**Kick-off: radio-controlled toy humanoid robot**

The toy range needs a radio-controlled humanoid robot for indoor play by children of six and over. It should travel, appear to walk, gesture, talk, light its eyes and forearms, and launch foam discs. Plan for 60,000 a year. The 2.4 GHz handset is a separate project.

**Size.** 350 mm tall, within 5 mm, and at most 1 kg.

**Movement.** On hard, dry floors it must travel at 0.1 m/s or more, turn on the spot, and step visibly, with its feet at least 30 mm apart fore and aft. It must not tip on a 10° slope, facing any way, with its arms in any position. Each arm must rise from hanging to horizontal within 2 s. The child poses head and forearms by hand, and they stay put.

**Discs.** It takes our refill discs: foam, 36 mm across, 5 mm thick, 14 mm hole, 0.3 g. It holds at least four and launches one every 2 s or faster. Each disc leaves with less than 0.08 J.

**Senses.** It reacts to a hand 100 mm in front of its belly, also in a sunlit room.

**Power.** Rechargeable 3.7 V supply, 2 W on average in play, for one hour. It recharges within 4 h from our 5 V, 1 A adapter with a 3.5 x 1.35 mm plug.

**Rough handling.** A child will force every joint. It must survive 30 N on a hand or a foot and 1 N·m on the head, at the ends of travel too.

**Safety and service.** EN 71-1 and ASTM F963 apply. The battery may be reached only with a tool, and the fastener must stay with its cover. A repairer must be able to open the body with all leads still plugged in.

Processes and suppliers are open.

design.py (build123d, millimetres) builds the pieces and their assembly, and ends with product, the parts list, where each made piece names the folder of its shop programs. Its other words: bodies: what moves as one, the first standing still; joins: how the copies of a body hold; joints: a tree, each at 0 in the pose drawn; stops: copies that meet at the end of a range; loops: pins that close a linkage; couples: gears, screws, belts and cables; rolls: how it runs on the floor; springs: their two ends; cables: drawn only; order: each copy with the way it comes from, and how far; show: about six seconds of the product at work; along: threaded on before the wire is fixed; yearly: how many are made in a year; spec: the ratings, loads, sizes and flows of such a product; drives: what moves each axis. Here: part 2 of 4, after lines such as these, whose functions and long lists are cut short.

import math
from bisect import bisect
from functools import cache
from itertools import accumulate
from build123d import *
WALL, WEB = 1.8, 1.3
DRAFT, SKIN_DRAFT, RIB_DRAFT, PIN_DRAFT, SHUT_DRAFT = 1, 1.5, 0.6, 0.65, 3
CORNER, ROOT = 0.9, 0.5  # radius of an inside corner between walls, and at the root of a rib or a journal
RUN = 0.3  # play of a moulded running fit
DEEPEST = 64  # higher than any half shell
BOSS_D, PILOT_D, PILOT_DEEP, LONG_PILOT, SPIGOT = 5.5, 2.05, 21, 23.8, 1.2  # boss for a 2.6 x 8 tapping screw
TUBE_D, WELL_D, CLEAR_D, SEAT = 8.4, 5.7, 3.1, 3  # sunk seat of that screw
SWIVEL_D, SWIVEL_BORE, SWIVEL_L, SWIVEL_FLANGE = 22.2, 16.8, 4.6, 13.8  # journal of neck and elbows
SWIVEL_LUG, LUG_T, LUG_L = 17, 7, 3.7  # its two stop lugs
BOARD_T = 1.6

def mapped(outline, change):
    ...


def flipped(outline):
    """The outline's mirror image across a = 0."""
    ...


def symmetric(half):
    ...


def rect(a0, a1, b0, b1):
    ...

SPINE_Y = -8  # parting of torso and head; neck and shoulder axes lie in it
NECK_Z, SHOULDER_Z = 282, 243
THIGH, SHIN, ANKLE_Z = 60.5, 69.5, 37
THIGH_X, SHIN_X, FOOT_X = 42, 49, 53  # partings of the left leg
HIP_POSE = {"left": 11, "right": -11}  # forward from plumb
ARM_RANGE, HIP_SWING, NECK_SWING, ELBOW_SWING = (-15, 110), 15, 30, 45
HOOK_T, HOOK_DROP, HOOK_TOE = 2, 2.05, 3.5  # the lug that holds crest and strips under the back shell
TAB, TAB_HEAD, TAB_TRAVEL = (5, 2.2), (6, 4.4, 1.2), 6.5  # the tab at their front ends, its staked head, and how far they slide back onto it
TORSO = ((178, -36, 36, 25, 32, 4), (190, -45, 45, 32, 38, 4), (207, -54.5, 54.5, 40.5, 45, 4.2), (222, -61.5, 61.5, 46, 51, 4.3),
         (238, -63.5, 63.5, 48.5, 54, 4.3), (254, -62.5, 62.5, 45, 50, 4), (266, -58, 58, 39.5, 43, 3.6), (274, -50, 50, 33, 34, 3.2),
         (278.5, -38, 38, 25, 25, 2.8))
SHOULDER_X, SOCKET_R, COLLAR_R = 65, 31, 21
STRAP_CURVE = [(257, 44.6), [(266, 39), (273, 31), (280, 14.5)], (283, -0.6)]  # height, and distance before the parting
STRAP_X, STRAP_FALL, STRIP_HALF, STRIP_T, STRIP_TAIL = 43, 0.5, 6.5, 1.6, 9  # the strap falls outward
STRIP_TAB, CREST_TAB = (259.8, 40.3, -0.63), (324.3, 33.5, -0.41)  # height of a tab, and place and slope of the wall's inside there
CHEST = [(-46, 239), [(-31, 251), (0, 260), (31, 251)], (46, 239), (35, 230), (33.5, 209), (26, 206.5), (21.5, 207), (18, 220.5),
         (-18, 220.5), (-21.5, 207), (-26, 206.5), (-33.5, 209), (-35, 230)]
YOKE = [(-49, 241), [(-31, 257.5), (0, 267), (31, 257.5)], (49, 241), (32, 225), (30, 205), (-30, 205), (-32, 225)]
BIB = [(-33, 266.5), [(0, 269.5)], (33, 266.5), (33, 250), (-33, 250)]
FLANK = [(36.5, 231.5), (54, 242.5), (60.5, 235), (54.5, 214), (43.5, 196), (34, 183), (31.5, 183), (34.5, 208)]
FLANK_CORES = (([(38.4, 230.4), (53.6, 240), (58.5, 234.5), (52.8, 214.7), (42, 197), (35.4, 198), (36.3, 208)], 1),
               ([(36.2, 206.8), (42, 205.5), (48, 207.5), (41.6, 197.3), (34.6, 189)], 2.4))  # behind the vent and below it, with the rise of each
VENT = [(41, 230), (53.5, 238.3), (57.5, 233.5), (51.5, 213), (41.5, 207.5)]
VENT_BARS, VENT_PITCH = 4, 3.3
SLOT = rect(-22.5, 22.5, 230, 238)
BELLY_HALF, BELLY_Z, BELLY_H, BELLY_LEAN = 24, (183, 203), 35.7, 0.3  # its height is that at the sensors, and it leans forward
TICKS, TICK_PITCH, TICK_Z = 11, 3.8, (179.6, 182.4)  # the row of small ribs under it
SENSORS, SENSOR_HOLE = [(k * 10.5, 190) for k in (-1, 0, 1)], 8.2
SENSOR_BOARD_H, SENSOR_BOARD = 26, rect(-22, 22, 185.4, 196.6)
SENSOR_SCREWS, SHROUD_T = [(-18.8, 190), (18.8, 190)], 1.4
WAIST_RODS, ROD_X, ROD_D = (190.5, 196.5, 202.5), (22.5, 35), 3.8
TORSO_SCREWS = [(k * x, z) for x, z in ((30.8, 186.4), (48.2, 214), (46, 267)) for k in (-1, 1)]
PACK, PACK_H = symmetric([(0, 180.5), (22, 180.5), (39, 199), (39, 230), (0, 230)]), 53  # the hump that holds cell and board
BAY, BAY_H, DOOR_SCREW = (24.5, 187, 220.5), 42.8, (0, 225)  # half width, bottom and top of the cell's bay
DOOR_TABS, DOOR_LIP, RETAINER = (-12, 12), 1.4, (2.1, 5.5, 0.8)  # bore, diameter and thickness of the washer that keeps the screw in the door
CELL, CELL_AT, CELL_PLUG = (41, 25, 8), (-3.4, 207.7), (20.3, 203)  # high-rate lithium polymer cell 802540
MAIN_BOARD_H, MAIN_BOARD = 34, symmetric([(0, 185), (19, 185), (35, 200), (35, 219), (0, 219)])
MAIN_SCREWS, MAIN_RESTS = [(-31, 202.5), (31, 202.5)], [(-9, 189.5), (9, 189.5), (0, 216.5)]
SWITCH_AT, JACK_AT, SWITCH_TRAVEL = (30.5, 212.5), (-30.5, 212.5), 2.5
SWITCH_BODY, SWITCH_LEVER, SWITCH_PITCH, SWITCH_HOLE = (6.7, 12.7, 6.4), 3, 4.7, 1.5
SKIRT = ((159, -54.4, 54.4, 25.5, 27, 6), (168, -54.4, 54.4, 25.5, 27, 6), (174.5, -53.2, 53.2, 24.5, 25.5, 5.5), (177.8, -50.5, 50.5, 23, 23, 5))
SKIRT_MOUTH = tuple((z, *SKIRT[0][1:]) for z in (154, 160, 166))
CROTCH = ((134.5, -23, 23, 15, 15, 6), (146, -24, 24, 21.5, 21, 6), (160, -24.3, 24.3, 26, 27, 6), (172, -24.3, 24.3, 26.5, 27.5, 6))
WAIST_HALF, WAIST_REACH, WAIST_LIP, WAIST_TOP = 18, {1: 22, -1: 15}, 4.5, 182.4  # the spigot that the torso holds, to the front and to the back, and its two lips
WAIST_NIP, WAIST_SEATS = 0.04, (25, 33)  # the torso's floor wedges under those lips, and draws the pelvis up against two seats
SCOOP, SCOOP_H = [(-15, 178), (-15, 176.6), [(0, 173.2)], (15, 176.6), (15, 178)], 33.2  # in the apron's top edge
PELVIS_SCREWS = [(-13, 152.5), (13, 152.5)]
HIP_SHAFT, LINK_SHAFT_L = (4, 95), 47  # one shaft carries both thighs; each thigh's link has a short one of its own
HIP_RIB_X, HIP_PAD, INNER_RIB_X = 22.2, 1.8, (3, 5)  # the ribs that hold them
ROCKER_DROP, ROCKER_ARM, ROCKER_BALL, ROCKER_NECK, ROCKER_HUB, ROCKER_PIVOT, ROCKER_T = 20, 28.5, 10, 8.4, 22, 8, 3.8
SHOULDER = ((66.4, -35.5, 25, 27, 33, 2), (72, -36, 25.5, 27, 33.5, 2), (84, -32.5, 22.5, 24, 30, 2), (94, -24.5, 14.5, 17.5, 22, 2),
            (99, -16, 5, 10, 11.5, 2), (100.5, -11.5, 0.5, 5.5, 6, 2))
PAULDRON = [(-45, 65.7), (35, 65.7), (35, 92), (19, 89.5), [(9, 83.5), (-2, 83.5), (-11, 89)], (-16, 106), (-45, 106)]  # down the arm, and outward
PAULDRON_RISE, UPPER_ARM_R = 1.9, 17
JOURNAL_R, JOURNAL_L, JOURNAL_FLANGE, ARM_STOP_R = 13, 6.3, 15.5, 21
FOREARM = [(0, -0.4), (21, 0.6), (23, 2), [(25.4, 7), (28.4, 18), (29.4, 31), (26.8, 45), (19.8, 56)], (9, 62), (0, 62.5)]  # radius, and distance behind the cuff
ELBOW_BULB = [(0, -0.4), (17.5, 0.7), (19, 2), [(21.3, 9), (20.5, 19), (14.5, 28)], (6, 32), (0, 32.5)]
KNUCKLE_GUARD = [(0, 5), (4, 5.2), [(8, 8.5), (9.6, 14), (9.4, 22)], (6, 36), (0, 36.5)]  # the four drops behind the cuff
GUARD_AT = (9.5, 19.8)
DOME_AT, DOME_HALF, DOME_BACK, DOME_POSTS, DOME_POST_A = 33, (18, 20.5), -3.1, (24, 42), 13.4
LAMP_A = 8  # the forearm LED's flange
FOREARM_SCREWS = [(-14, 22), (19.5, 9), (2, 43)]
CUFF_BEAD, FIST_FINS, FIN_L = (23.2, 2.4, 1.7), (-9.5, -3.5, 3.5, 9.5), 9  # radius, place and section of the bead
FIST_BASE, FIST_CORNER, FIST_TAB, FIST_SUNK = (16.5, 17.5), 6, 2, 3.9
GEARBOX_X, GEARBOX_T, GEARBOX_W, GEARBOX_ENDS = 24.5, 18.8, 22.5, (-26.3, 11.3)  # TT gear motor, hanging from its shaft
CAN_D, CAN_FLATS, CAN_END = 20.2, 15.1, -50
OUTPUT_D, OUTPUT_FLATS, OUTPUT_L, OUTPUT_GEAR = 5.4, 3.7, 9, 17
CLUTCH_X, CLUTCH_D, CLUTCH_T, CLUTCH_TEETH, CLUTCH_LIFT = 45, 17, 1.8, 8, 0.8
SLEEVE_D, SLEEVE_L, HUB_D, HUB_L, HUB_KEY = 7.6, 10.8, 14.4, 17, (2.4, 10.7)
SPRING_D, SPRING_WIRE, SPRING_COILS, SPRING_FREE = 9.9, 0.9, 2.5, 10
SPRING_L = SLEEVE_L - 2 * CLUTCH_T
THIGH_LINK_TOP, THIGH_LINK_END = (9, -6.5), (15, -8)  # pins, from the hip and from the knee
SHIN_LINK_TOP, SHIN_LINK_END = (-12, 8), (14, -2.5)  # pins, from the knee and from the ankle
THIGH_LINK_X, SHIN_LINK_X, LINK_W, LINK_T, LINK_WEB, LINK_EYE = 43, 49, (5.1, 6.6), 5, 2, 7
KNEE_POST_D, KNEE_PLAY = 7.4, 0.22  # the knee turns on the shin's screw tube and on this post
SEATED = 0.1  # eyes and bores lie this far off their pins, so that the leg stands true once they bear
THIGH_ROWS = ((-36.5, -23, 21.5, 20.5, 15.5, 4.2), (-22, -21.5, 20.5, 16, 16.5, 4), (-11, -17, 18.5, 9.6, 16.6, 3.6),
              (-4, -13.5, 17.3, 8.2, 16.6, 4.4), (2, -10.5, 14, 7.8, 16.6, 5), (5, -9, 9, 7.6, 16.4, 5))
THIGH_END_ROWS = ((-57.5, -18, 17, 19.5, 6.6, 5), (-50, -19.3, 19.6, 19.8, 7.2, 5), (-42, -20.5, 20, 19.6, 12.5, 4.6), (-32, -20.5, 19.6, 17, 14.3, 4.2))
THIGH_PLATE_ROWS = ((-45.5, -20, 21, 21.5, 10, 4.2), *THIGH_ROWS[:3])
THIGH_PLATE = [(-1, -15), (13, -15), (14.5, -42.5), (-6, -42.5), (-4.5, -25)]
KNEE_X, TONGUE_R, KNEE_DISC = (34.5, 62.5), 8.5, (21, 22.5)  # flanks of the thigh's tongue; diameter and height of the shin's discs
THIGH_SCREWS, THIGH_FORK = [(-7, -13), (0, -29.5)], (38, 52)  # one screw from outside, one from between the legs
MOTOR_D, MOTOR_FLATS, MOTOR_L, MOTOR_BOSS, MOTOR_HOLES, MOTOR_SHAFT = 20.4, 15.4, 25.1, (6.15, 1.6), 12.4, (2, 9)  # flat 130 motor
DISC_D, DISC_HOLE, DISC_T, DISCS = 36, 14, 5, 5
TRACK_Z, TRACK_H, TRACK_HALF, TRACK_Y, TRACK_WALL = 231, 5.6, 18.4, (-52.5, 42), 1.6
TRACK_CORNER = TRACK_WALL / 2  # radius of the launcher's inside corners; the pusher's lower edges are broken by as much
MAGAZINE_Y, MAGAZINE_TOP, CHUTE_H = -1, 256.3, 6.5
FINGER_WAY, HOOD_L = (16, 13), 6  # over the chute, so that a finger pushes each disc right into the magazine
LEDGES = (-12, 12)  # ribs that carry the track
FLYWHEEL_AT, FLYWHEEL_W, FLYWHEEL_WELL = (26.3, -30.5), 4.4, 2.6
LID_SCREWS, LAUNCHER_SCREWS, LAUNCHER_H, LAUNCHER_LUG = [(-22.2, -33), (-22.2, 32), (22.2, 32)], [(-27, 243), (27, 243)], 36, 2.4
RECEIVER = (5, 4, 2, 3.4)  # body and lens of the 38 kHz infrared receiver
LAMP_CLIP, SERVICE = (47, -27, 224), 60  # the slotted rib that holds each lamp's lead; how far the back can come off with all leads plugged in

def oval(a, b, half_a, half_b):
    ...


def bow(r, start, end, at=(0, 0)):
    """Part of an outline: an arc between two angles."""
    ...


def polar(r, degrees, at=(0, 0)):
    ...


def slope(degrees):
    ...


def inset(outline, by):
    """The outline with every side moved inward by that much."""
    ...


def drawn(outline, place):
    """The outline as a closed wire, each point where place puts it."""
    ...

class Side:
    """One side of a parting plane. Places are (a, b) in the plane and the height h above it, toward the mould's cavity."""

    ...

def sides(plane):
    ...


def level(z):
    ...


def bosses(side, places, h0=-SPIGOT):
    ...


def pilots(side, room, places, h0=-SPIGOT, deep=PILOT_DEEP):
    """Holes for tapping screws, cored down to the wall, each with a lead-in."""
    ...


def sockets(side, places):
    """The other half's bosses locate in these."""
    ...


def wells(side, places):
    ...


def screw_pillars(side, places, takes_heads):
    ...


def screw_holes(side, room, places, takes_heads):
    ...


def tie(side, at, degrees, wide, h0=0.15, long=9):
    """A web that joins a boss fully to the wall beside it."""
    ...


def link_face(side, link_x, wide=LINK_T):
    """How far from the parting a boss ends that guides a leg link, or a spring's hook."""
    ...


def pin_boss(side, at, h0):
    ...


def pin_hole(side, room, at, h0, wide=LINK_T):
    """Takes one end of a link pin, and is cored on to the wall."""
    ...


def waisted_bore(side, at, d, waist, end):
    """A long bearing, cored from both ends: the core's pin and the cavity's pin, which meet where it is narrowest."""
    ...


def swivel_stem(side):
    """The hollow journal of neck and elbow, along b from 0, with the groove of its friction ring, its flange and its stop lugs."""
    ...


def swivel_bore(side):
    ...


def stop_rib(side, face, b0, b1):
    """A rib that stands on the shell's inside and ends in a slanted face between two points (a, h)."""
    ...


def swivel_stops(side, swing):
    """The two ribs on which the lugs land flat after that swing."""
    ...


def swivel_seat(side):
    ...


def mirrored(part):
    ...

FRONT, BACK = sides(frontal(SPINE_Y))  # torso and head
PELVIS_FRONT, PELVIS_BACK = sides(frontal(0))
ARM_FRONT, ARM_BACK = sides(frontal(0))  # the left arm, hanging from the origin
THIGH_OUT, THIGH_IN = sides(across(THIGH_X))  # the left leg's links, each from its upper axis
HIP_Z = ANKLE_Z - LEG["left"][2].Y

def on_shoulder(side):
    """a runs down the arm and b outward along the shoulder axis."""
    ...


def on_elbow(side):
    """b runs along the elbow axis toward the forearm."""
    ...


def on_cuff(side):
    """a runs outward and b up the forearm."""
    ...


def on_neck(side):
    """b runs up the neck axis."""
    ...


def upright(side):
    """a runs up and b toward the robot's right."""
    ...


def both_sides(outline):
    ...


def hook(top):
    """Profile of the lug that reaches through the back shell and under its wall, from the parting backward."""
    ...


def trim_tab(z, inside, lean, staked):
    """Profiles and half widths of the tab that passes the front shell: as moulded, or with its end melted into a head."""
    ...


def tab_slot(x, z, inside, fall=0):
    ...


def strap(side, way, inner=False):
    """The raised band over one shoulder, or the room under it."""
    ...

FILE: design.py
def shoulder_socket(side, way, less=0):
    axis = side.tilted((0, SHOULDER_Z), -90 * way)
    r, x = SOCKET_R - less, SHOULDER_X - less
    return axis.journal([(0, 45 + less), (r + 1, 45 + less), [(r + 1.6, 54), (r + 0.6, x - 3.5)], (r - 2, x - 0.5), (0, x + 0.3)])


def belly_face(z, less=0):
    return BELLY_H + BELLY_LEAN * (z - SENSORS[1][1]) - less * math.hypot(1, BELLY_LEAN)


def belly(less=0):
    half, z0, z1 = BELLY_HALF - less, BELLY_Z[0] + less, BELLY_Z[1] - less
    face = [(half - 2, z0 + 1), (half - 0.6, z1 - 3 + less / 2)]
    points = [(half + 0.8, z0 - 0.5, 10), (half + 1.8, z1 + 1, 10), (half - 0.5, z0, 31 - less), (half + 1, z1 + 0.3, 35.5 - less), *[(a, z, belly_face(z, less)) for a, z in face]]
    return FRONT.hull([(k * a, b, up) for a, b, up in points for k in (1, -1)])


def waist_rod(z, way):
    """A round rod that lies across the gap between belly plate and flank."""
    r, ends = ROD_D / 2, []
    for x, lean in zip(ROD_X, (slope(3), -slope(3))):
        h = FRONT.depth(FRONT.body(TORSO), (x, z)) + 0.1
        ends.append(drawn([(z + r + 0.15, h - 3.5), *bow(r, 3, 177, (z, h)), (z - r - 0.15, h - 3.5)], lambda b, up: FRONT.at(way * (x + lean * (up - h)), b, up)))
    return Solid.make_loft(ends, ruled=True)


@cache
def torso_skin(side):
    with BuildPart() as skin:
        add(side.body(TORSO))
        add([shoulder_socket(side, way) for way in (1, -1)])
        add(swivel_stem(on_neck(side)))
        if side is FRONT:
            add(side.panel(TORSO, BIB, 0.35, 38))
            add(side.panel(TORSO, YOKE, 0.7, 44))
            add(side.panel(TORSO, CHEST, 1.6, 46, 6))
            for flank, vent, way in zip(both_sides(FLANK), both_sides(VENT), (1, -1)):
                bars = [side.prism(rect(way * x - 0.6, way * x + 0.6, 200, 245), 10, 60, 0.5, 42) for x in (VENT[0][0] + VENT_PITCH * (k + 1) for k in range(VENT_BARS))]
                sunk = side.dent(TORSO, vent, 1, 41) - [bar & side.body(TORSO, 1.8) for bar in bars]
                add(side.panel(TORSO, flank, 2.4, 38) - sunk)
            add(belly())
            fillet(skin.edges(Select.NEW).sort_by(Axis.Z)[0], ROOT)
            add([waist_rod(z, way) for z in WAIST_RODS for way in (1, -1)])
            ticks = [side.prism(rect(x - 0.7, x + 0.7, *TICK_Z), 22, 32, 2, true_at=27) for x in ((k - (TICKS - 1) / 2) * TICK_PITCH for k in range(TICKS))]
            add(side.body(TORSO, 0.7) & Compound(ticks))
        else:
            add(side.prism(PACK, 15, PACK_H, DRAFT, true_at=PACK_H))
        add(side.footing())
        add(on_neck(side).journal([(0, 0.2), (COLLAR_R - 1, -0.5), (COLLAR_R, -1.5), (COLLAR_R + 1, -6), (0, -6)]))
        fillet(skin.edges(Select.NEW).sort_by(Axis(side.at(0, 0), side.pull))[-1], CORNER)
        add([strap(side, way) for way in (1, -1)])
        roots = skin.edges(Select.NEW).filter_by(lambda edge: (edge.center() - side.at(0, 0)).dot(side.pull) > 0)
        fillet(roots.filter_by_position(Axis.X, -35, 35).filter_by_position(Axis.Z, 268, NECK_Z), CORNER)  # beside the neck
    return skin.part


def bay_walls():
    """The cell's bay as the core sees it, with its root on the inside of the hump."""
    outline = inset(rect(-BAY[0], BAY[0], *BAY[1:]), -WALL)
    with BuildPart() as walls:
        add(FRONT.rounded(BACK.rib(outline, BAY_H - WALL, PACK_H), CORNER + WALL))
        add(BACK.prism(inset(outline, -1.5), PACK_H - WALL, PACK_H + 1, 0))
        fillet(walls.edges(Select.NEW), CORNER)
    return walls.part


def gear_motor_ribs(side):
    """The cradle of one shoulder gear motor: cross ribs in the front shell, a keel with end stops in the back."""
    x0, x1, half = GEARBOX_X - 0.1, GEARBOX_X + GEARBOX_T + 0.1, GEARBOX_W / 2 + 0.05
    middle, top, end = GEARBOX_X + GEARBOX_T / 2, SHOULDER_Z + GEARBOX_ENDS[1] + 0.1, SHOULDER_Z + CAN_END - 0.1
    if side is FRONT:
        can = CAN_FLATS / 2 + 0.1
        return [(rect(x0 - 2.5, x1 + 1.2, 248.4, 249.6), rect(x0, x1, 246, 252), half),
                (rect(middle - can - 2.5, middle + can + 2.5, 195.2, 196.4), rect(middle - can, middle + can, 193, 199), CAN_D / 2 + 0.05)]
    return [(rect(39, 40.2, end - 3, top + 3), rect(36, 42, end, top), half)]


@cache
def torso_hollow(side):
    room, back = side.coved(side.body(TORSO, -WALL)), side is BACK
    with BuildPart() as hollow:
        add([room, side.beyond()])
        add([shoulder_socket(side, way, WALL) for way in (1, -1)])
        add([strap(side, way, inner=True) for way in (1, -1)])
        add(on_neck(side).journal([(0, -1.7), (COLLAR_R - 2, -2.4, CORNER), (COLLAR_R - 0.5, -8), (0, -8)]))
        add(side.rounded(side.prism(inset(PACK, WALL), 14, PACK_H - WALL, DRAFT, true_at=PACK_H) if back else belly(WALL)))
        add(swivel_bore(on_neck(side)))
        if not back:
            behind = side.backing(TORSO, CHEST, 1.6, 46, 6)
            rim = behind.faces().sort_by(Axis(side.at(0, 0), side.pull))[-1].edges()
            add(behind.fillet(CORNER, rim.sort_by(Axis.Z)[:-1]))  # its upper edge is a shallow step
            for outline, rise in FLANK_CORES:
                add([side.panel(TORSO, core, rise - WALL, 38) for core in both_sides(outline)])
        for way in (1, -1):
            turn = flipped if way < 0 else list
            for rib, nest, high in gear_motor_ribs(side):
                add(side.softened(side.rib(turn(rib), 1.5)) - side.notch(turn(nest), high, 0.5), mode=Mode.SUBTRACT)
                fillet(hollow.edges(Select.NEW), ROOT)
            axis, inner = side.tilted((0, SHOULDER_Z), -90 * way), SHOULDER_X - JOURNAL_L + 0.7
            add(axis.rib(rect(-ARM_STOP_R - 0.5, ARM_STOP_R + 0.5, inner, inner + 1.3), 0), mode=Mode.SUBTRACT)  # inner bearing of the arm
            for end in () if back else (-ARM_RANGE[0], 270 - ARM_RANGE[1]):  # from upward, through forward
                add(stop_rib(axis, [polar(r, 90 + way * (90 - end)) for r in (JOURNAL_FLANGE + 0.4, ARM_STOP_R)], inner - 2.9, inner + 0.3), mode=Mode.SUBTRACT)
            r = JOURNAL_R + RUN / 2  # its edges are broken, to clear the journal's roots
            seat = [(0, inner - 2), (r + 1, inner - 2), (r + 1, inner - 0.7), (r, inner + 0.3), (r, SHOULDER_X - 0.7), (r + 1.2, SHOULDER_X + 0.5), (r + 1.2, SHOULDER_X + 3), (0, SHOULDER_X + 3)]
            add(axis.shut_off(axis.journal(seat), b1=SHOULDER_X + 1.6))
        half = WAIST_HALF + 0.08 + side.way * SPINE_Y * slope(SHUT_DRAFT)
        add(side.notch(rect(-half, half, 175.5, 182.5), WAIST_REACH[side.way] + side.way * SPINE_Y + 0.1, SHUT_DRAFT))
        add([side.notch(gap, HOOK_T + 0.3 if back else TAB_TRAVEL + 0.3, SHUT_DRAFT) for gap in both_sides(rect(STRAP_X - 3.55, STRAP_X + 3.55, 277, 288))])  # for the strips' hooks
        add(screw_pillars(side, TORSO_SCREWS, back), mode=Mode.SUBTRACT)
        fillet(hollow.edges(Select.NEW).filter_by_position(Axis.Z, PACK[2][1], NECK_Z), ROOT)  # the lowest two stand in the floor's corners
        add(sockets(side, TORSO_SCREWS) if back else pilots(side, room, TORSO_SCREWS, deep=LONG_PILOT))
        if back:
            pack = side.prism(PACK, 14, PACK_H - WALL)
            add(bay_walls(), mode=Mode.SUBTRACT)
            add([side.prism(rect(x - 4.2, x + 4.2, BAY[1] - 3.4, BAY[1] + 0.6), 30, PACK_H - WALL, SHUT_DRAFT, PACK_H) for x in DOOR_TABS])
            add(bosses(side, MAIN_SCREWS, MAIN_BOARD_H + BOARD_T) + [side.post(at, 3, MAIN_BOARD_H + BOARD_T, BAY_H - 1, -DRAFT) for at in MAIN_RESTS], mode=Mode.SUBTRACT)
            add(pilots(side, pack, MAIN_SCREWS, MAIN_BOARD_H + BOARD_T))
            add([side.post(DOOR_SCREW, BOSS_D + 1, PACK_H - 9, DEEPEST, -RIB_DRAFT), tie(side, DOOR_SCREW, -90, 4.4, PACK_H - 8.9, 4)], mode=Mode.SUBTRACT)
            sleeve = side.softened(side.rib(inset(chute(), -1.5), MAGAZINE_Y + 8 - SPINE_Y), 2 * TRACK_CORNER)
            add(sleeve - LID.post((0, MAGAZINE_Y), DISC_D + 5.6, 0, 40, 0), mode=Mode.SUBTRACT)  # it closes round the magazine
            fillet(hollow.edges(Select.NEW), ROOT)
            for z0, z1 in ((223.5, TRACK_Z - WALL - 0.15), (TRACK_Z + TRACK_H + TRACK_WALL + 0.15, 243)):  # under and over the launcher's tail
                add([side.rib(rect(x - 0.6, x + 0.6, z0, z1), TRACK_Y[1] - SPINE_Y - 8) for x in LEDGES], mode=Mode.SUBTRACT)
        else:
            nose, well = SPINE_Y - TRACK_Y[0], SPINE_Y - FLYWHEEL_AT[1] + MOTOR_FLATS / 2 + 0.4
            ledges = [(x, TRACK_Z - WALL, nose - 16, nose) for x in LEDGES] + [(FLYWHEEL_AT[0], TRACK_Z - FLYWHEEL_WELL - TRACK_WALL, well, well + 2.5)]
            add([side.prism(rect(x - 0.7, x + 0.7, z - 8, z - 0.02), h0, DEEPEST, -RIB_DRAFT, true_at=h1) for x, z, h0, h1 in ledges], mode=Mode.SUBTRACT)  # the launcher stands on these
            x, y, z = LAMP_CLIP
            for rib, slot in zip(both_sides(rect(x - 0.6, x + 0.6, z - 3, z + 3)), both_sides(rect(x - 3, x + 3, z - 0.5, z + 0.5))):
                add(side.rib(rib, SPINE_Y - y - 3) - side.prism(slot, SPINE_Y - y - 4, SPINE_Y - y + 1.2, 2, true_at=SPINE_Y - y + 1.2), mode=Mode.SUBTRACT)
            add(bosses(side, LAUNCHER_SCREWS, LAUNCHER_H) + bosses(side, SENSOR_SCREWS, SENSOR_BOARD_H + SHROUD_T), mode=Mode.SUBTRACT)
            add(pilots(side, room, LAUNCHER_SCREWS, LAUNCHER_H) + pilots(side, belly(0.6), SENSOR_SCREWS, SENSOR_BOARD_H + SHROUD_T))
    return hollow.part


def finger_way(z0, less=0):
    half, top = FINGER_WAY[0] / 2 - less, MAGAZINE_TOP + FINGER_WAY[1] - less
    return [(half, z0), (half, top - 2.5), (half - 2.5, top), (0, top)]


def chute():
    """The slot through which discs are posted, with a way for the finger over its middle."""
    half, roof = TRACK_HALF + 0.3, MAGAZINE_TOP + CHUTE_H
    return symmetric([(0, MAGAZINE_TOP), (half, MAGAZINE_TOP), (half, roof), *finger_way(roof)])


def torso_openings(side):
    if side is FRONT:
        return [side.prism(SLOT, 40, 60, -DRAFT, true_at=48), *(side.post(at, SENSOR_HOLE, BELLY_H - 5, 45, -DRAFT) for at in SENSORS),
                *(tab_slot(way * STRAP_X, *STRIP_TAB[:2], way * STRAP_FALL) for way in (1, -1))]
    (x, z), wide, half = SWITCH_AT, SWITCH_LEVER / 2 + 0.4, (SWITCH_TRAVEL + SWITCH_LEVER) / 2 + 0.3
    end, foot = CELL_AT[0] + CELL[0] / 2 + 0.3, CELL_AT[1] - CELL[1] / 2 - 0.3
    nest = [rect(end, end + 1.2, 214, BAY[2] + 1)] + [rect(a - 0.6, a + 0.6, BAY[1] - 1, foot) for a in (-8, 8)]
    return [*wells(side, TORSO_SCREWS),
            FRONT.rounded(side.prism(rect(-BAY[0], BAY[0], *BAY[1:]), BAY_H, DEEPEST, -RIB_DRAFT)) - [side.prism(rib, BAY_H - 1, BAY_H + 3) for rib in nest],
            side.prism(rect(CELL_PLUG[0] - 3.3, BAY[0] - 0.1, CELL_PLUG[1] - 9, CELL_PLUG[1] + 9), BAY_H - 3, BAY_H + 1, -DRAFT),  # the cell's plug stands here, with room for two fingertips
            side.post(DOOR_SCREW, PILOT_D, PACK_H - 7.8, DEEPEST, 0), side.post(DOOR_SCREW, RETAINER[1] + 0.4, PACK_H - RETAINER[2] - 0.1, DEEPEST, -DRAFT),
            side.softened(side.prism(chute(), 12, DEEPEST, -RIB_DRAFT, true_at=24), TRACK_CORNER),
            side.prism(rect(x - wide, x + wide, z - half, z + half), PACK_H - 3, DEEPEST, -DRAFT),
            side.post(JACK_AT, 6.4, PACK_H - 3, DEEPEST, -DRAFT)]  # all


def make_torso_front():
    with BuildPart() as shell:
        add(torso_skin(FRONT))
        add(torso_hollow(FRONT), mode=Mode.SUBTRACT)
        add(torso_openings(FRONT), mode=Mode.SUBTRACT)
    return shell.part


def make_torso_back():
    with BuildPart() as shell:
        add(torso_skin(BACK))
        add(torso_hollow(BACK), mode=Mode.SUBTRACT)
        add(torso_openings(BACK), mode=Mode.SUBTRACT)
    return shell.part


def make_left_shoulder_strip():
    return strip_with_tab(staked=True)


@cache
def strip_with_tab(staked):
    top = STRAP_CURVE[-1][0]
    seat = [*mapped(STRAP_CURVE, lambda p: (p[0] + 0.1, p[1] + 0.08)), (top - 0.15, -STRIP_TAIL)]
    face = [(top + STRIP_T - 0.2, -STRIP_TAIL), (top + STRIP_T + 0.1, -0.6), [(281.6, 15.1), (274.3, 32.1), (267.1, 40.3)], (257.9, 46.1)]
    catch = [(z + 0.6 if z == top else z - 0.3, h) for z, h in hook(top)]

    def along_strap(outline, half, taper):
        stations = [(x, inset(outline, taper * abs(x) / half)) for x in (-half, 0, half)]
        return Solid.make_loft([drawn(o, lambda z, h: FRONT.at(STRAP_X + x, z - STRAP_FALL * x, h)) for x, o in stations], ruled=True)

    with BuildPart() as strip:
        add(along_strap(seat + face, STRIP_HALF, 0.12))
        add(along_strap(catch, 3, 0.05))
        add([along_strap(outline, half, 0.03) for outline, half in trim_tab(*STRIP_TAB, staked)])
    return strip.part


def make_right_shoulder_strip():
    return mirrored(make_left_shoulder_strip())


def make_battery_door():
    """It lies on the bay's rim all round, hooked under the lower rim and screwed at the top."""
    half, z0, z1, tab = BAY[0] + 1.8, BAY[1] + 0.2, DOOR_SCREW[1] + 3.6, DOOR_TABS[1]
    lips = [(0, z0 - DOOR_LIP), (tab - 6.3, z0 - DOOR_LIP), (tab - 6.3, z0), (tab + 6.3, z0), (tab + 6.3, z0 - DOOR_LIP), (half, z0 - DOOR_LIP)]
    with BuildPart() as door:
        add(BACK.prism(symmetric([*lips, (half, z1 - 5), (half - 5, z1), (0, z1)]), PACK_H, PACK_H + WALL, 4))
        for x in DOOR_TABS:
            add(BACK.loft((PACK_H - WALL - 1.6, rect(x - 3.7, x + 3.7, z0 - 0.2, z0 + 1.5)), (PACK_H, rect(x - 3.8, x + 3.8, z0, z0 + 1.6))))
            add(BACK.prism(rect(x - 3.6, x + 3.6, z0 - 2.6, z0 + 1), PACK_H - WALL - 1.6, PACK_H - WALL - 0.2, DRAFT))
        add(BACK.post(DOOR_SCREW, CLEAR_D, PACK_H - 1, PACK_H + 3, 0), mode=Mode.SUBTRACT)
    return door.part


def behind_belly():
    """All that lies behind the ends of the sensors' tubes."""
    return FRONT.hull([(a, z, h) for a in (-30, 30) for z in (180, 200) for h in (20, belly_face(z, 0.5))])


def receiver_relief():
    """Room for the receiver's body and legs."""
    (x, z), (wide, high, thick, _) = SENSORS[1], RECEIVER
    legs = FRONT.prism(rect(x - 4.3, x + 4.3, z - high / 2 - 0.3, z + high / 2 + 0.3), SENSOR_BOARD_H - 1, SENSOR_BOARD_H + 0.7)
    return legs + FRONT.prism(inset(rect(x - wide / 2, x + wide / 2, z - high / 2, z + high / 2), -0.25), SENSOR_BOARD_H, SENSOR_BOARD_H + thick + 0.2)


def make_sensor_shroud():
    """Three black tubes that keep the emitters' light from the receiver."""
    h = SENSOR_BOARD_H
    with BuildPart() as shroud:
        add(FRONT.prism(rect(-21.8, 21.8, 185.6, 194.4), h, h + SHROUD_T))
        add([FRONT.post(at, SENSOR_HOLE - 0.05, h + 1, BELLY_H + 2, 0.6) & behind_belly() for at in SENSORS])
        add(FRONT.prism(rect(-8, 8, 185.7, 194.3), h + 1, h + 3.3))
        add([FRONT.post(at, 6.1, h - 1, BELLY_H + 2, 0.5) for at in SENSORS], mode=Mode.SUBTRACT)
        add([FRONT.post(at, CLEAR_D, h - 1, h + 2, 0) for at in SENSOR_SCREWS], mode=Mode.SUBTRACT)
        add(receiver_relief(), mode=Mode.SUBTRACT)
    return shroud.part


# ---------------------------------------------------------------- pelvis
ROCKER_Z = HIP_Z - ROCKER_DROP
ROCKER_POSE = math.degrees(math.asin(ROCKER_DROP * slope(HIP_POSE["left"]) / ROCKER_ARM))
LINK_SHAFT_AT = (THIGH_LINK_TOP[0], HIP_Z + THIGH_LINK_TOP[1])


def apron(less=0):
    points = [(19.5, 177.4, 15), (18.5, 177, 33.5), (17, 173.5, 34.3), (16.3, 161.5, 32.5), (13.5, 135.2, 21), (15, 134.8, 8), (19.5, 160, 15)]
    return PELVIS_FRONT.hull([(k * (a - less), b - less * (b > 175) + less * (b < 140), h - less * (h > 20)) for a, b, h in points for k in (1, -1)])


def wings(less=0):
    """The two pointed plates beside the apron."""
    foot = [(12, 176.6 - less), (20 - less, 176.6 - less), (26 - 1.3 * less, 168.5), (17 - less / 2, 160.5 + less), (12, 160.5 + less)]
    face = [(12, 176 - less, 32), (18.8 - less, 176 - less, 32), (24 - 1.3 * less, 168.5, 30.5), (16.5 - less / 2, 161.7 + less, 31), (12, 161.7 + less, 31)]
    points = [(a, b, 20 - less) for a, b in foot] + [(a, b, h - less) for a, b, h in face]
    return [PELVIS_FRONT.hull([(way * a, b, h) for a, b, h in points]) for way in (1, -1)]


def hip_pockets():
    return both_sides([(33, 163), (45, 161), (50, 164), (50, 170), (46, 173), (31.5, 172.5)])


def waist_lip(side):
    """Its underside has the slope of the torso's floor, which it lies on."""
    reach, half = WAIST_REACH[side.way], WAIST_HALF - 1.5
    floor = lambda h: TORSO[0][0] + WALL + (h + side.way * SPINE_Y) * slope(SKIN_DRAFT) - WAIST_NIP
    return side.loft(*((h, rect(less - half, half - less, floor(h), WAIST_TOP - less)) for h, less in ((reach - 1, 0), (reach + WAIST_LIP, 0.1))))


@cache
def pelvis_skin(side):
    reach = WAIST_REACH[side.way]
    with BuildPart() as skin:
        add([side.body(SKIRT), side.body(CROTCH)])
        add(side.prism(rect(-WAIST_HALF, WAIST_HALF, 175, WAIST_TOP + 1.3), -0.6, reach, SHUT_DRAFT, true_at=0))
        fillet(skin.edges(Select.NEW).filter_by_position(Axis.Z, SKIRT[-1][0] - 1, TORSO[0][0]).filter_by(lambda edge: edge.length > 5), ROOT)
        add(waist_lip(side))
        if side is PELVIS_FRONT:
            add([side.prism(seat, -0.6, 1.5 - SPINE_Y, 0.55, true_at=0) for seat in both_sides(rect(*WAIST_SEATS, 176.8, TORSO[0][0] + WAIST_NIP))])
            add(apron() - side.prism(SCOOP, SCOOP_H, 40, -10))
            add(wings())
            add([side.panel(SKIRT, pocket, 2, 24) for pocket in hip_pockets()])
        add(side.footing())
    return skin.part


@cache
def pelvis_hollow(side):
    back, room = side is PELVIS_BACK, side.coved(side.body(CROTCH, -WALL))
    x0, x1, (link_y, link_z), r = HIP_RIB_X, CROTCH[2][2] - 0.2, LINK_SHAFT_AT, HIP_SHAFT[0] / 2 + 0.03
    with BuildPart() as hollow:
        add([side.body(SKIRT, -WALL), room, side.beyond()])
        if not back:
            add(apron(WALL) - side.prism(inset(SCOOP, -1.5), SCOOP_H - 1.6, 40, -10))
            add([side.backing(SKIRT, pocket, 2, 24) for pocket in hip_pockets()])
            add(wings(WALL + 0.2))
        waist = side.notch(rect(WALL - WAIST_HALF, WAIST_HALF - WALL, 173, WAIST_TOP + 1.6), WAIST_REACH[side.way] - WALL, SHUT_DRAFT)  # cables come in here
        add(waist.fillet(CORNER, waist.faces().sort_by(Axis(side.at(0, 0), side.pull))[-1].edges().sort_by(SortBy.LENGTH)[:2]))
        mouth = side.shut_off(side.body(SKIRT_MOUTH, -WALL - 0.3), SKIRT[0][0] - 2.6, half=SKIRT[0][2] - WALL - 0.4)
        add(mouth - side.prism(rect(0.2 - x1, x1 - 0.2, 140, 180), -2, 40, -SHUT_DRAFT))  # the thighs leave here
        add([side.rib(rib, 0) for rib in both_sides(rect(x0 - back * HIP_PAD, x1, 155, HIP_Z + 4))], mode=Mode.SUBTRACT)
        add([side.softened(side.rib(rib, 0), 0.3) for rib in both_sides(rect(*INNER_RIB_X, 154, HIP_Z + 4))], mode=Mode.SUBTRACT)
        fillet(hollow.edges(Select.NEW), ROOT)
        add([side.softened(side.rib(rect(-7, 7, z - 0.8, z + 0.8), 0)) for z in (ROCKER_Z - 3.2, ROCKER_Z + 3.2)], mode=Mode.SUBTRACT)
        fillet(hollow.edges(Select.NEW), ROOT)
        add(side.tilted((0, HIP_Z), 90).journal(rect(0, HIP_SHAFT[0] / 2 + 0.03, -30, 30)))
        add(side.tilted((0, ROCKER_Z), 0).journal(rect(0, (ROCKER_PIVOT + 0.2) / 2, -5, 5)))
        add([side.notch(window, 10.2, SHUT_DRAFT) for window in both_sides(rect(19.6, 27, ROCKER_Z - 2.9, ROCKER_Z + 2.9))])
        if back:
            mouth = [(link_z + r + 0.9, -1), (link_z + r + 0.08, 1.2)]
            add(upright(side).band([*mouth, *bow(r, 0, 180, (link_z, link_y)), *[(2 * link_z - z, h) for z, h in mouth[::-1]]], [(-27, 0), (27, 0)], 0))
        else:
            fingers = [finger for a0, a1 in ((x0, x1), INNER_RIB_X) for finger in both_sides(rect(a0 + 0.15, a1 - 0.15, link_z - r + 0.15, link_z + r - 0.15))]
            add([side.prism(finger, r - link_y, 0.5, -0.5) for finger in fingers], mode=Mode.SUBTRACT)  # they hold the link shafts in their slots
        add(screw_pillars(side, PELVIS_SCREWS, back), mode=Mode.SUBTRACT)
        add(screw_holes(side, room, PELVIS_SCREWS, back))
    return hollow.part


def pelvis_openings(side):
    return wells(side, PELVIS_SCREWS) if side is PELVIS_BACK else []


def make_pelvis_front():
    with BuildPart() as shell:
        add(pelvis_skin(PELVIS_FRONT))
        add(pelvis_hollow(PELVIS_FRONT), mode=Mode.SUBTRACT)
    return shell.part


def make_pelvis_back():
    with BuildPart() as shell:
        add(pelvis_skin(PELVIS_BACK))
        add(pelvis_hollow(PELVIS_BACK), mode=Mode.SUBTRACT)
        add(pelvis_openings(PELVIS_BACK), mode=Mode.SUBTRACT)
    return shell.part


def make_rocker():
    """Its flatted ball ends sit in the thighs, so that one leg goes back as far as the other goes forward."""
    r, neck, pivot = ROCKER_BALL / 2, ROCKER_NECK / 2, ROCKER_PIVOT / 2
    with BuildPart() as rocker:
        for side in sides(level(0)):
            add(side.prism(symmetric([(0, -ROCKER_HUB / 2), (ROCKER_ARM - r, -neck), (ROCKER_ARM - r, neck), (0, ROCKER_HUB / 2)]), 0, ROCKER_T / 2 + 0.05))
            add(side.lathe((0, 0), [(0, 0), (pivot + 1.8, 0), (pivot + 1.7, 2.2), (pivot, 2.2), (pivot, 4.2), (pivot - 0.4, 4.6), (0, 4.6)]))
        end = [(0, ROCKER_ARM - r - 1), (neck - 0.1, ROCKER_ARM - r - 1), *bow(r, -math.degrees(math.acos((neck - 0.1) / r)), 75, (0, ROCKER_ARM)), (0, ROCKER_ARM + r - 0.1)]
        flats = side.prism(rect(-40, 40, -9, 9), -ROCKER_T / 2, ROCKER_T / 2, 0)
        add([side.tilted((0, 0), 90 * way).journal(end) & flats for way in (1, -1)])
        add([side.post((0, 0), ROCKER_PIVOT - 2 * WALL, 0, 5, -DRAFT) for side in sides(level(0))], mode=Mode.SUBTRACT)
    return rocker.part


# ---------------------------------------------------------------- arms
def upper_arm_screws():
    """One through the shoulder ball and one above the elbow, in the arm's own a and b."""
    return [(80, 22), (78.5, -21.5)]

@cache
def upper_arm_skin(side):
    axis, elbow = on_shoulder(side), on_elbow(side)
    inner = SHOULDER_X - JOURNAL_L + 0.5
    with BuildPart() as skin:
        add(axis.body(SHOULDER))
        add(axis.panel(SHOULDER, PAULDRON, PAULDRON_RISE, 0, 1.5))
        add(elbow.journal([(0, -17.3), (UPPER_ARM_R + 0.6, -17.3), (UPPER_ARM_R, -1.2), (UPPER_ARM_R - 1, -0.3), (0, 0.6)]))
        add(swivel_stem(elbow))
        add(axis.journal([(0, inner - 2.4), (JOURNAL_FLANGE, inner - 1.9), (JOURNAL_FLANGE, inner - 0.1), (JOURNAL_R, inner, ROOT), (JOURNAL_R, SHOULDER_X + 0.35, CORNER),
                          (JOURNAL_R + 3, SHOULDER_X + 0.45), (JOURNAL_R + 3.5, 68), (0, 68)]))
        if side is ARM_BACK:  # a quarter of the flange is wider, and ends the swing on two ribs in the chest
            quarter = axis.prism(rect(-2 * ARM_STOP_R, 0, inner - 5, inner + 2), -0.6, ARM_STOP_R + 1, 0.6, true_at=JOURNAL_FLANGE)
            add(axis.journal([(JOURNAL_R - 3, inner - 3.1), (ARM_STOP_R, inner - 2.5), (ARM_STOP_R, inner - 0.35), (JOURNAL_R - 3, inner - 0.02)]) & quarter)
        add(side.footing())
    return skin.part


@cache
def upper_arm_hollow(side):
    axis, elbow, back = on_shoulder(side), on_elbow(side), side is ARM_BACK
    key, reach = HUB_KEY[0] / 2 + RUN / 2, CLUTCH_X + CLUTCH_T + HUB_L + 1.5
    with BuildPart() as hollow:
        add([axis.body(SHOULDER, -WALL), axis.coved(axis.backing(SHOULDER, PAULDRON, PAULDRON_RISE, 0, 1.5)), side.beyond()])
        add(elbow.journal([(0, -16.6), (UPPER_ARM_R + 0.5 - WALL, -16.6), (UPPER_ARM_R - WALL, -2.3, CORNER), (0, -1.4)]))
        add([swivel_bore(elbow), axis.shut_off(axis.journal(rect(0, JOURNAL_R - WALL, 50, 70)), SHOULDER_X - JOURNAL_L - (3.3 if back else 2.2))])
        room = hollow.part
        add([axis.prism(rect(*sorted((k * key, k * (key + 1.4))), 57.5, reach), HUB_D / 2 + 0.5, JOURNAL_R - 1, -DRAFT) for k in (1, -1)], mode=Mode.SUBTRACT)  # the clutch hub's key runs between these
        add(screw_pillars(side, upper_arm_screws(), back), mode=Mode.SUBTRACT)
        add(screw_holes(side, room, upper_arm_screws(), back))
    return hollow.part


def upper_arm_openings(side):
    return wells(side, upper_arm_screws()) if side is ARM_BACK else []


@cache
def make_left_upper_arm_front():
    with BuildPart() as shell:
        add(upper_arm_skin(ARM_FRONT))
        add(upper_arm_hollow(ARM_FRONT), mode=Mode.SUBTRACT)
    return shell.part


@cache
def make_left_upper_arm_back():
    with BuildPart() as shell:
        add(upper_arm_skin(ARM_BACK))
        add(upper_arm_hollow(ARM_BACK), mode=Mode.SUBTRACT)
        add(upper_arm_openings(ARM_BACK), mode=Mode.SUBTRACT)
    return shell.part


def make_right_upper_arm_front():
    return mirrored(make_left_upper_arm_front())


def make_right_upper_arm_back():
    return mirrored(make_left_upper_arm_back())


def swollen(profile, by):
    """A turned profile that starts and ends on its axis, grown by so much."""
    return mapped(inset(profile, -by), lambda p: (0 if abs(p[0] + by) < 1e-6 else p[0], p[1]))


def dome_side(side):
    """Looks outward from the forearm's axis at the dome."""
    return on_cuff(side).facing((0, DOME_AT), 0)


def guards(side, by=0):
    cuff = on_cuff(side)
    axes = [Side(Plane(cuff.at(k * GUARD_AT[0], 0, GUARD_AT[1] - 1), cuff.plane.x_dir, cuff.plane.z_dir), side.way) for k in (1, -1)]
    return [axis.journal(swollen(KNUCKLE_GUARD, by)) for axis in axes]


@cache
def forearm_skin(side):
    cuff = on_cuff(side)
    with BuildPart() as skin:
        add([cuff.journal(FOREARM), on_elbow(side).journal(ELBOW_BULB)])
        add(guards(side))
        r, b, bead = CUFF_BEAD
        add(cuff.journal([(r - 4, b - 1), (r - 2.7, b - bead), *bow(bead, -75, 75, (r, b)), (r - 4, b + bead)]))
        rim = dome_side(side).prism(oval(-2 * side.way, 0, DOME_HALF[0] + 3.8, DOME_HALF[1] + 2), 8, 40, 4, true_at=24)
        add(cuff.journal(swollen(FOREARM, 1.3)) & rim)
        add(side.footing())
    return skin.part


@cache
def forearm_hollow(side):
    cuff, elbow, back = on_cuff(side), on_elbow(side), side is ARM_BACK
    room, t = cuff.journal(swollen(FOREARM, -WALL)), FIST_BASE[1]
    with BuildPart() as hollow:
        add([room, elbow.journal([(0, 3), (SWIVEL_LUG + 0.9, 3), [(19.5, 10), (18.6, 18.5), (13.3, 26.7)], (5.5, 30.2), (0, 30.7)])])
        add(elbow.prism(rect(-40, 40, -20, SWIVEL_L - 0.2), -40, 40, -PIN_DRAFT, true_at=0), mode=Mode.SUBTRACT)  # the wall that bears the elbow
        add(side.beyond())
        add(swivel_stops(elbow, ELBOW_SWING), mode=Mode.SUBTRACT)
        add([swivel_seat(elbow), cuff.tilted((0, 0), -90).shut_off(dome_side(side).prism(oval(0, 0, *DOME_HALF), 12, 40, -DRAFT, true_at=24), b1=32.5)])
        add(cuff.shut_off(cuff.facing((0, 0), 90).prism(fist_window(), -3, 3.5, 0), -1))
        fins = [cuff.rib(rect(x - 0.6, x + 0.6, FIST_SUNK + 0.3, FIST_SUNK + FIN_L), t - 2.4) for x in FIST_FINS]
        add([cuff.rib(rect(FIST_FINS[0] - 1, FIST_FINS[-1] + 1, FIST_SUNK + 0.1, FIST_SUNK + 1.4), t - 2.5), *fins], mode=Mode.SUBTRACT)  # the ledge that the fist stands on
        for b in DOME_POSTS:  # ribs of T section behind the dome
            add([cuff.rib(rect(DOME_POST_A - 1.4, DOME_POST_A - 0.1, b - 2.2, b + 2.2), 0.3), cuff.rib(rect(1, DOME_POST_A - 0.5, b - 0.65, b + 0.65), 0.5)], mode=Mode.SUBTRACT)
        add(cuff.rib(rect(LAMP_A - 1.1, LAMP_A + 2.3, DOME_AT - 4.5, DOME_AT + 4.5), 0), mode=Mode.SUBTRACT)  # the LED's seat
        add(cuff.tilted((LAMP_A, DOME_AT), -90).journal([(0, -3), (1.8, -3), (1.8, -0.1), (3, -0.1), (3, 1.1), (2.55, 1.1), (2.55, 4), (0, 4)]))
        add([*screw_pillars(cuff, FOREARM_SCREWS, back), tie(cuff, FOREARM_SCREWS[1], -25, 6 if back else 4.4, long=7)], mode=Mode.SUBTRACT)
        add(screw_holes(cuff, room, FOREARM_SCREWS, back))
    return hollow.part


def forearm_openings(side):
    return wells(on_cuff(side), FOREARM_SCREWS) if side is ARM_BACK else []


@cache
def make_left_forearm_front():
    with BuildPart() as shell:
        add(forearm_skin(ARM_FRONT))
        add(forearm_hollow(ARM_FRONT), mode=Mode.SUBTRACT)
    return shell.part


@cache
def make_left_forearm_back():
    with BuildPart() as shell:
        add(forearm_skin(ARM_BACK))
        add(forearm_hollow(ARM_BACK), mode=Mode.SUBTRACT)
        add(forearm_openings(ARM_BACK), mode=Mode.SUBTRACT)
    return shell.part


def make_right_forearm_front():
    return mirrored(make_left_forearm_front())


def make_right_forearm_back():
    return mirrored(make_left_forearm_back())


DOME = Side(Plane((0, 0, 0), (0, 1, 0), (0, 0, 1)))  # the dome's own frame: a along the forearm, h outward from its axis
DOME_AXIS = Side(Plane((0, -DOME_AT, 0), (1, 0, 0), (0, 0, 1)))


@cache
def dome_skin():
    long, wide = DOME_HALF
    with BuildPart() as skin:
        add(DOME_AXIS.journal(swollen(FOREARM, 0.3)) & DOME.prism(oval(0, 0, long - 0.2, wide - 0.2), 10, 40, DRAFT, true_at=24))
        add(DOME_AXIS.journal(swollen(FOREARM, 1.4)) & DOME.prism(symmetric([(0, -9), (9, -9), (16, -4), (16, 4), (9, 9), (0, 9)]), 11, 40, 5, true_at=27))
        add([DOME_AXIS.journal(swollen(FOREARM, 2.2)) & DOME.prism(rect(a - 3, a + 3, -4.5, 4.5), 12, 40, 5, true_at=28) for a in (-11, 11)])
        add(DOME_AXIS.journal(swollen(FOREARM, -WALL - 0.12)) & DOME.prism(oval(0, 0, long + 1.2, wide + 1.5), 9, 40, SHUT_DRAFT, true_at=18))
    return skin.part


@cache
def dome_hollow():
    with BuildPart() as hollow:
        add([DOME_AXIS.shut_off(DOME_AXIS.journal(swollen(FOREARM, DOME_BACK)), 8), Side(DOME.plane.offset(15)).beyond()])  # the flange's sides end in a land
        add(DOME_AXIS.journal(swollen(FOREARM, -1.2)) & DOME.prism(oval(0, 0, DOME_HALF[0] - 2.2, DOME_HALF[1] - 2.2), 13, 40, DRAFT, true_at=24))
        add([DOME.post((b - DOME_AT, 0), 3.2, DOME_POST_A, 40, -RIB_DRAFT) for b in DOME_POSTS], mode=Mode.SUBTRACT)
    return hollow.part


def make_dome():
    with BuildPart() as dome:
        add(dome_skin())
        add(dome_hollow(), mode=Mode.SUBTRACT)
    return dome.part


FIST = Side(Plane.XY)  # the fist's own frame: a toward the back of the hand, b toward the thumb, h out of the cuff


def fist_base(less=0):
    a, b, c = FIST_BASE[0] - less, FIST_BASE[1] - less, FIST_CORNER - 0.6 * less
    return symmetric([(a - c, -b), (a, c - b), (a, b - c), (a - c, b)])


def fist_window():
    """The cuff's opening. Its four slanted corners hold the fist; its sides lean toward the seam, for the mould to shut on."""
    half = inset(fist_base(), -0.15)[:4]
    a, high = half[2]
    return symmetric([*half[:2], (a + high * slope(SHUT_DRAFT), 0), *half[2:]])


def slab(profile, b0, b1, edge):
    """A finger or plate: a profile of (a, h) between b0 and b1, with broken edges."""
    ring = inset(profile, edge)
    points = [(a, b, h) for a, h in profile for b in (b0 + edge + h / 50, b1 - edge - h / 50)]
    return FIST.hull(points + [(a, b, h if h > 3 else low) for (a, h), (_, low) in zip(ring, profile) for b in (b0 + h / 50, b1 - h / 50)])


@cache
def fist_skin():
    a, b = FIST_BASE
    with BuildPart() as skin:
        add(FIST.loft((-FIST_SUNK, fist_base()), (1, fist_base(0.1)), (15, [(0.85 * x + 0.6, 0.93 * y) for x, y in fist_base(0.1)])))
        add(FIST.prism(rect(-6, 6, -b - FIST_TAB, b + FIST_TAB), -FIST_SUNK, -FIST_SUNK + 1.5))
        add([slab([(-13.5, 0), (13, 0), (12, 19), (3.5, 25.5), (-9, 25.5), (-12.8, 21)], *ends, 1.6) for ends in ((0.1, 16.2), (-16.2, -0.1))])  # fingers
        add(slab([(7.5, -1), (a - 0.2, -1), (15.4, 14), (13, 17.5), (8, 17.5)], -b + 0.3, b - 0.3, 2.2) & FIST.prism(fist_base(0.2), -2, 20, 0.6))  # back of the hand
        add(slab([(-a + 0.2, -1), (-2, -1), (-3, 15), (-6, 18), (-13.5, 18), (-15.8, 14)], 3, b - 0.2, 1.4) & FIST.prism(fist_base(0.25), -2, 20, 0.6))  # thumb
    return skin.part


@cache
def fist_hollow():
    with BuildPart() as hollow:
        add(FIST.loft((-FIST_SUNK - 1, fist_base(WALL)), (1, fist_base(WALL + 0.1)), (13.2, [(0.84 * x + 0.6, 0.92 * y) for x, y in fist_base(WALL)])))
        add([slab([(-10.8, 5), (10.6, 5), (10.1, 18), (2.9, 23.7), (-8.2, 23.7), (-10.5, 20.5)], *ends, 1) for ends in ((1.2, 14.2), (-14.2, -1.2))])
        add(Side(level(-FIST_SUNK)).beyond())
    return hollow.part


@cache
def make_left_fist():
    with BuildPart() as fist:
        add(fist_skin())
        add(fist_hollow(), mode=Mode.SUBTRACT)
    return fist.part


def make_right_fist():
    return mirrored(make_left_fist())


def crown_teeth(z, less=0):
    """The clutch's radial teeth, with flanks at 45 degrees. The dog's are shorter at both ends than the hub's pockets."""
    r0, r1, up = SLEEVE_D / 2 + 1.6 + less, CLUTCH_D / 2 - 0.5 - less, CLUTCH_LIFT
    tooth = FIST.hull([(r, k * w, z + h) for r in (r0, r1) for k in (1, -1) for w, h in ((0.6 + up + 0.2, -0.2), (0.6, up))])
    return [tooth.rotate(Axis.Z, 360 * k / CLUTCH_TEETH) for k in range(CLUTCH_TEETH)]


def make_clutch_dog():
    """On the gear motor's flatted shaft."""
    socket = GEARBOX_X + GEARBOX_T + OUTPUT_L - CLUTCH_X
    with BuildPart() as dog:
        add(FIST.post((0, 0), CLUTCH_D, 0, CLUTCH_T))
        add(FIST.lathe((0, 0), [(0, 1), (SLEEVE_D / 2, 1), (SLEEVE_D / 2 - 0.08, SLEEVE_L - 0.4), (SLEEVE_D / 2 - 0.5, SLEEVE_L), (0, SLEEVE_L)]))
        add(crown_teeth(CLUTCH_T, RUN))
        with BuildSketch():
            Circle(OUTPUT_D / 2 + 0.04)
            Rectangle(OUTPUT_FLATS + 0.08, 10, mode=Mode.INTERSECT)
        extrude(amount=socket, mode=Mode.SUBTRACT)
        Cylinder(1.25, 3 * SLEEVE_L, mode=Mode.SUBTRACT)
    return dog.part


def make_clutch_hub():
    """Sprung against the dog's teeth and keyed in the arm's journal."""
    r, (key, reach) = HUB_D / 2, HUB_KEY
    with BuildPart() as hub:
        add(FIST.lathe((0, 0), [(0, 0), (CLUTCH_D / 2, 0), (CLUTCH_D / 2 - 0.05, CLUTCH_T), (r, CLUTCH_T), (r - 0.15, HUB_L - 0.4), (r - 0.5, HUB_L), (0, HUB_L)]))
        add(FIST.loft((0, rect(-key / 2 - 0.1, key / 2 + 0.1, -reach - 0.1, reach + 0.1)), (HUB_L - 0.6, rect(-key / 2 + 0.05, key / 2 - 0.05, 0.1 - reach, reach - 0.1))))
        add(FIST.post((0, 0), SPRING_D + 1, CLUTCH_T, HUB_L + 1, -0.6), mode=Mode.SUBTRACT)
        add(FIST.post((0, 0), SLEEVE_D + RUN, -1, HUB_L, 0), mode=Mode.SUBTRACT)
        add(crown_teeth(0.02), mode=Mode.SUBTRACT)
    return hub.part


def coil_room(d, wire, length):
    with BuildPart() as spring:
        with BuildSketch():
            Circle(d / 2)
            Circle(d / 2 - wire, mode=Mode.SUBTRACT)
        extrude(amount=length)
    return spring.part


def make_clutch_spring():
    """The room that its coils fill when fitted."""
    return coil_room(SPRING_D, SPRING_WIRE, SPRING_L)


# ---------------------------------------------------------------- thighs
KNEE = (0, -THIGH)
THIGH_PIN = (SHIN_LINK_TOP[0], SHIN_LINK_TOP[1] - THIGH)
LINK_SHAFT_R, LINK_SHAFT_ANGLE = math.hypot(*THIGH_LINK_TOP), math.degrees(math.atan2(*THIGH_LINK_TOP[::-1]))


def flank_of(side, flanks):
    """How far from the parting a pair of flanks (inner x, outer x) lies on that side."""
    return abs(flanks[side.way > 0] - side.plane.origin.X)


def tongue(less=0):
    """The thigh's lower end, between the shin's discs."""
    r = TONGUE_R - less
    return [(-r, 11 - THIGH - less), *bow(r, 180, 360, KNEE), (r, 11 - THIGH - less)]


@cache
def thigh_skin(side):
    with BuildPart() as skin:
        add([side.body(THIGH_ROWS), side.body(THIGH_END_ROWS)])
        add(side.prism(tongue(), -0.6, flank_of(side, KNEE_X)))
        if side is THIGH_OUT:
            grooves = [side.dent(THIGH_PLATE_ROWS, rect(0, 11, z - 0.8, z + 0.8), 1.5, 21) for z in (-27, -31)]
            add(side.panel(THIGH_PLATE_ROWS, THIGH_PLATE, 2.2, 20) - grooves)
            add(side.post((0, 0), 7.6, 5, 8.9, 3))
        else:
            add(side.post((0, 0), 7.6, 14, THIGH_X - CROTCH[2][2] - 0.05, 3))
        add(side.footing())
    return skin.part


@cache
def thigh_hollow(side):
    outer, pin_face = side is THIGH_OUT, link_face(side, SHIN_LINK_X)
    with BuildPart() as hollow:
        add([side.coved(side.body(THIGH_ROWS, -WALL)), side.body(THIGH_END_ROWS, -WALL), side.beyond()])
        add(side.prism(tongue(WALL), -1, flank_of(side, KNEE_X) - WALL))
        if outer:
            add(side.panel(THIGH_PLATE_ROWS, inset(THIGH_PLATE, 2), 0.2, 20))
        room = hollow.part
        add(side.notch(rect(-16.3, 24, -75, -49.1), flank_of(side, THIGH_FORK), SHUT_DRAFT))  # the links and wires leave through this fork
        if not outer:
            add(side.notch(rect(-14, -3.9, 1.5, 8), 13, SHUT_DRAFT))  # the foot's lead comes in here
            add(side.softened(side.rib(inset(rocker_slot(), -WALL), THIGH_X - ROCKER_ARM - 3.5), CORNER + WALL), mode=Mode.SUBTRACT)
            fillet(hollow.edges(Select.NEW), CORNER)
        add([side.post((0, 0), 7.4, 0, DEEPEST, -RIB_DRAFT), tie(side, (0, 0), 90, 6.2)], mode=Mode.SUBTRACT)
        add([pin_boss(side, THIGH_PIN, pin_face), *[tie(side, THIGH_PIN, way, 4.4, max(pin_face, flank_of(side, THIGH_FORK)) + up) for way, up in ((-90, 0.1), (-145, 0.2))]], mode=Mode.SUBTRACT)
        add(pin_hole(side, room, THIGH_PIN, pin_face))
        if outer:  # webs brace the hip's boss and the long boss of the lower screw
            low = THIGH_SCREWS[1]
            add(tie(side, (0, 0), 180, WALL, 0.4, 12), mode=Mode.SUBTRACT)
            add([tie(side, low, 180, WEB, 0.6, 25), tie(side, low, 180, 4.4, 15.8, 5), tie(side, low, 90, WEB, 4, 7), tie(side, low, -90, WEB, 4, 7)], mode=Mode.SUBTRACT)
        for at, takes_head in zip(THIGH_SCREWS, (outer, not outer)):
            add(screw_pillars(side, [at], takes_head), mode=Mode.SUBTRACT)
            add(screw_holes(side, room, [at], takes_head))
        add([hip_bore(side)[0], side.post((0, 0), HIP_SHAFT[0] + 2.2, -0.5, 0.9, 38)])
        if outer:
            add(side.rib(link_shaft_sweep(0.7, 4), HIP_SHAFT[1] / 2 + 0.15 - THIGH_X), mode=Mode.SUBTRACT)  # keeps the link shaft in
        else:
            add(side.rib(link_shaft_sweep(HIP_SHAFT[0] / 2 + 2.4), 11.8), mode=Mode.SUBTRACT)  # the slot's ends stop the stride
    return hollow.part


def hip_bore(side):
    return waisted_bore(side, (0, SEATED), HIP_SHAFT[0] + 0.2, HIP_SHAFT[1] / 2 + 0.2 - THIGH_X if side is THIGH_OUT else 10, 25)


def rocker_slot():
    half = ROCKER_BALL / 2 + 0.08
    return rect(-half, half, -ROCKER_DROP - 4.4, -ROCKER_DROP + 3.2)


def link_shaft_sweep(half, more=0):
    """The band, with blunt ends, along which the link shaft moves in the thigh."""
    ends = LINK_SHAFT_ANGLE - HIP_SWING - more, LINK_SHAFT_ANGLE + HIP_SWING + more
    first, last = ([polar(half, end + k * turn, polar(LINK_SHAFT_R, end)) for turn in (45, 135)[::k]] for end, k in zip(ends, (-1, 1)))
    return [*bow(LINK_SHAFT_R + half, *ends), *last, *bow(LINK_SHAFT_R - half, *ends[::-1]), *first]


def thigh_openings(side):
    face = flank_of(side, THIGH_FORK)
    reach = face + side.way * (THIGH_X - SHIN_X) if side is THIGH_OUT else flank_of(side, KNEE_X) + SHIN_X - THIGH_X
    post = (KNEE_POST_D if side is THIGH_OUT else TUBE_D) + 2 * reach * slope(RIB_DRAFT)
    bore = side.post((0, -THIGH - SEATED), post + KNEE_PLAY, face - 1, 30, -RIB_DRAFT)
    if side is THIGH_OUT:
        return [bore, *wells(side, THIGH_SCREWS[:1])]
    mouth = THIGH_X - CROTCH[2][2] - 0.05
    lead_in = side.post((0, SEATED), HIP_SHAFT[0], mouth - 0.8, mouth + 0.3, -45)
    r = HIP_SHAFT[0] / 2 + 0.02
    stops = [side.post(polar(LINK_SHAFT_R, LINK_SHAFT_ANGLE + k * HIP_SWING), 2 * r, 8, 25, 0) for k in (1, -1)]
    return [bore, hip_bore(side)[1], lead_in, *wells(side, THIGH_SCREWS[1:]),
            side.softened(side.prism(rocker_slot(), 8, 25, -0.5, true_at=13), CORNER), side.prism(link_shaft_sweep(r + 0.3), 8, 25, -0.5, true_at=15), *stops]


@cache
def make_left_thigh_outer():
    with BuildPart() as shell:
        add(thigh_skin(THIGH_OUT))
        add(thigh_hollow(THIGH_OUT), mode=Mode.SUBTRACT)
        add(thigh_openings(THIGH_OUT), mode=Mode.SUBTRACT)
    return shell.part


@cache
def make_left_thigh_inner():
    with BuildPart() as shell:
        add(thigh_skin(THIGH_IN))
        add(thigh_hollow(THIGH_IN), mode=Mode.SUBTRACT)
        add(thigh_openings(THIGH_IN), mode=Mode.SUBTRACT)
    return shell.part


def make_right_thigh_outer():
    return mirrored(make_left_thigh_outer())


def make_right_thigh_inner():
    return mirrored(make_left_thigh_inner())
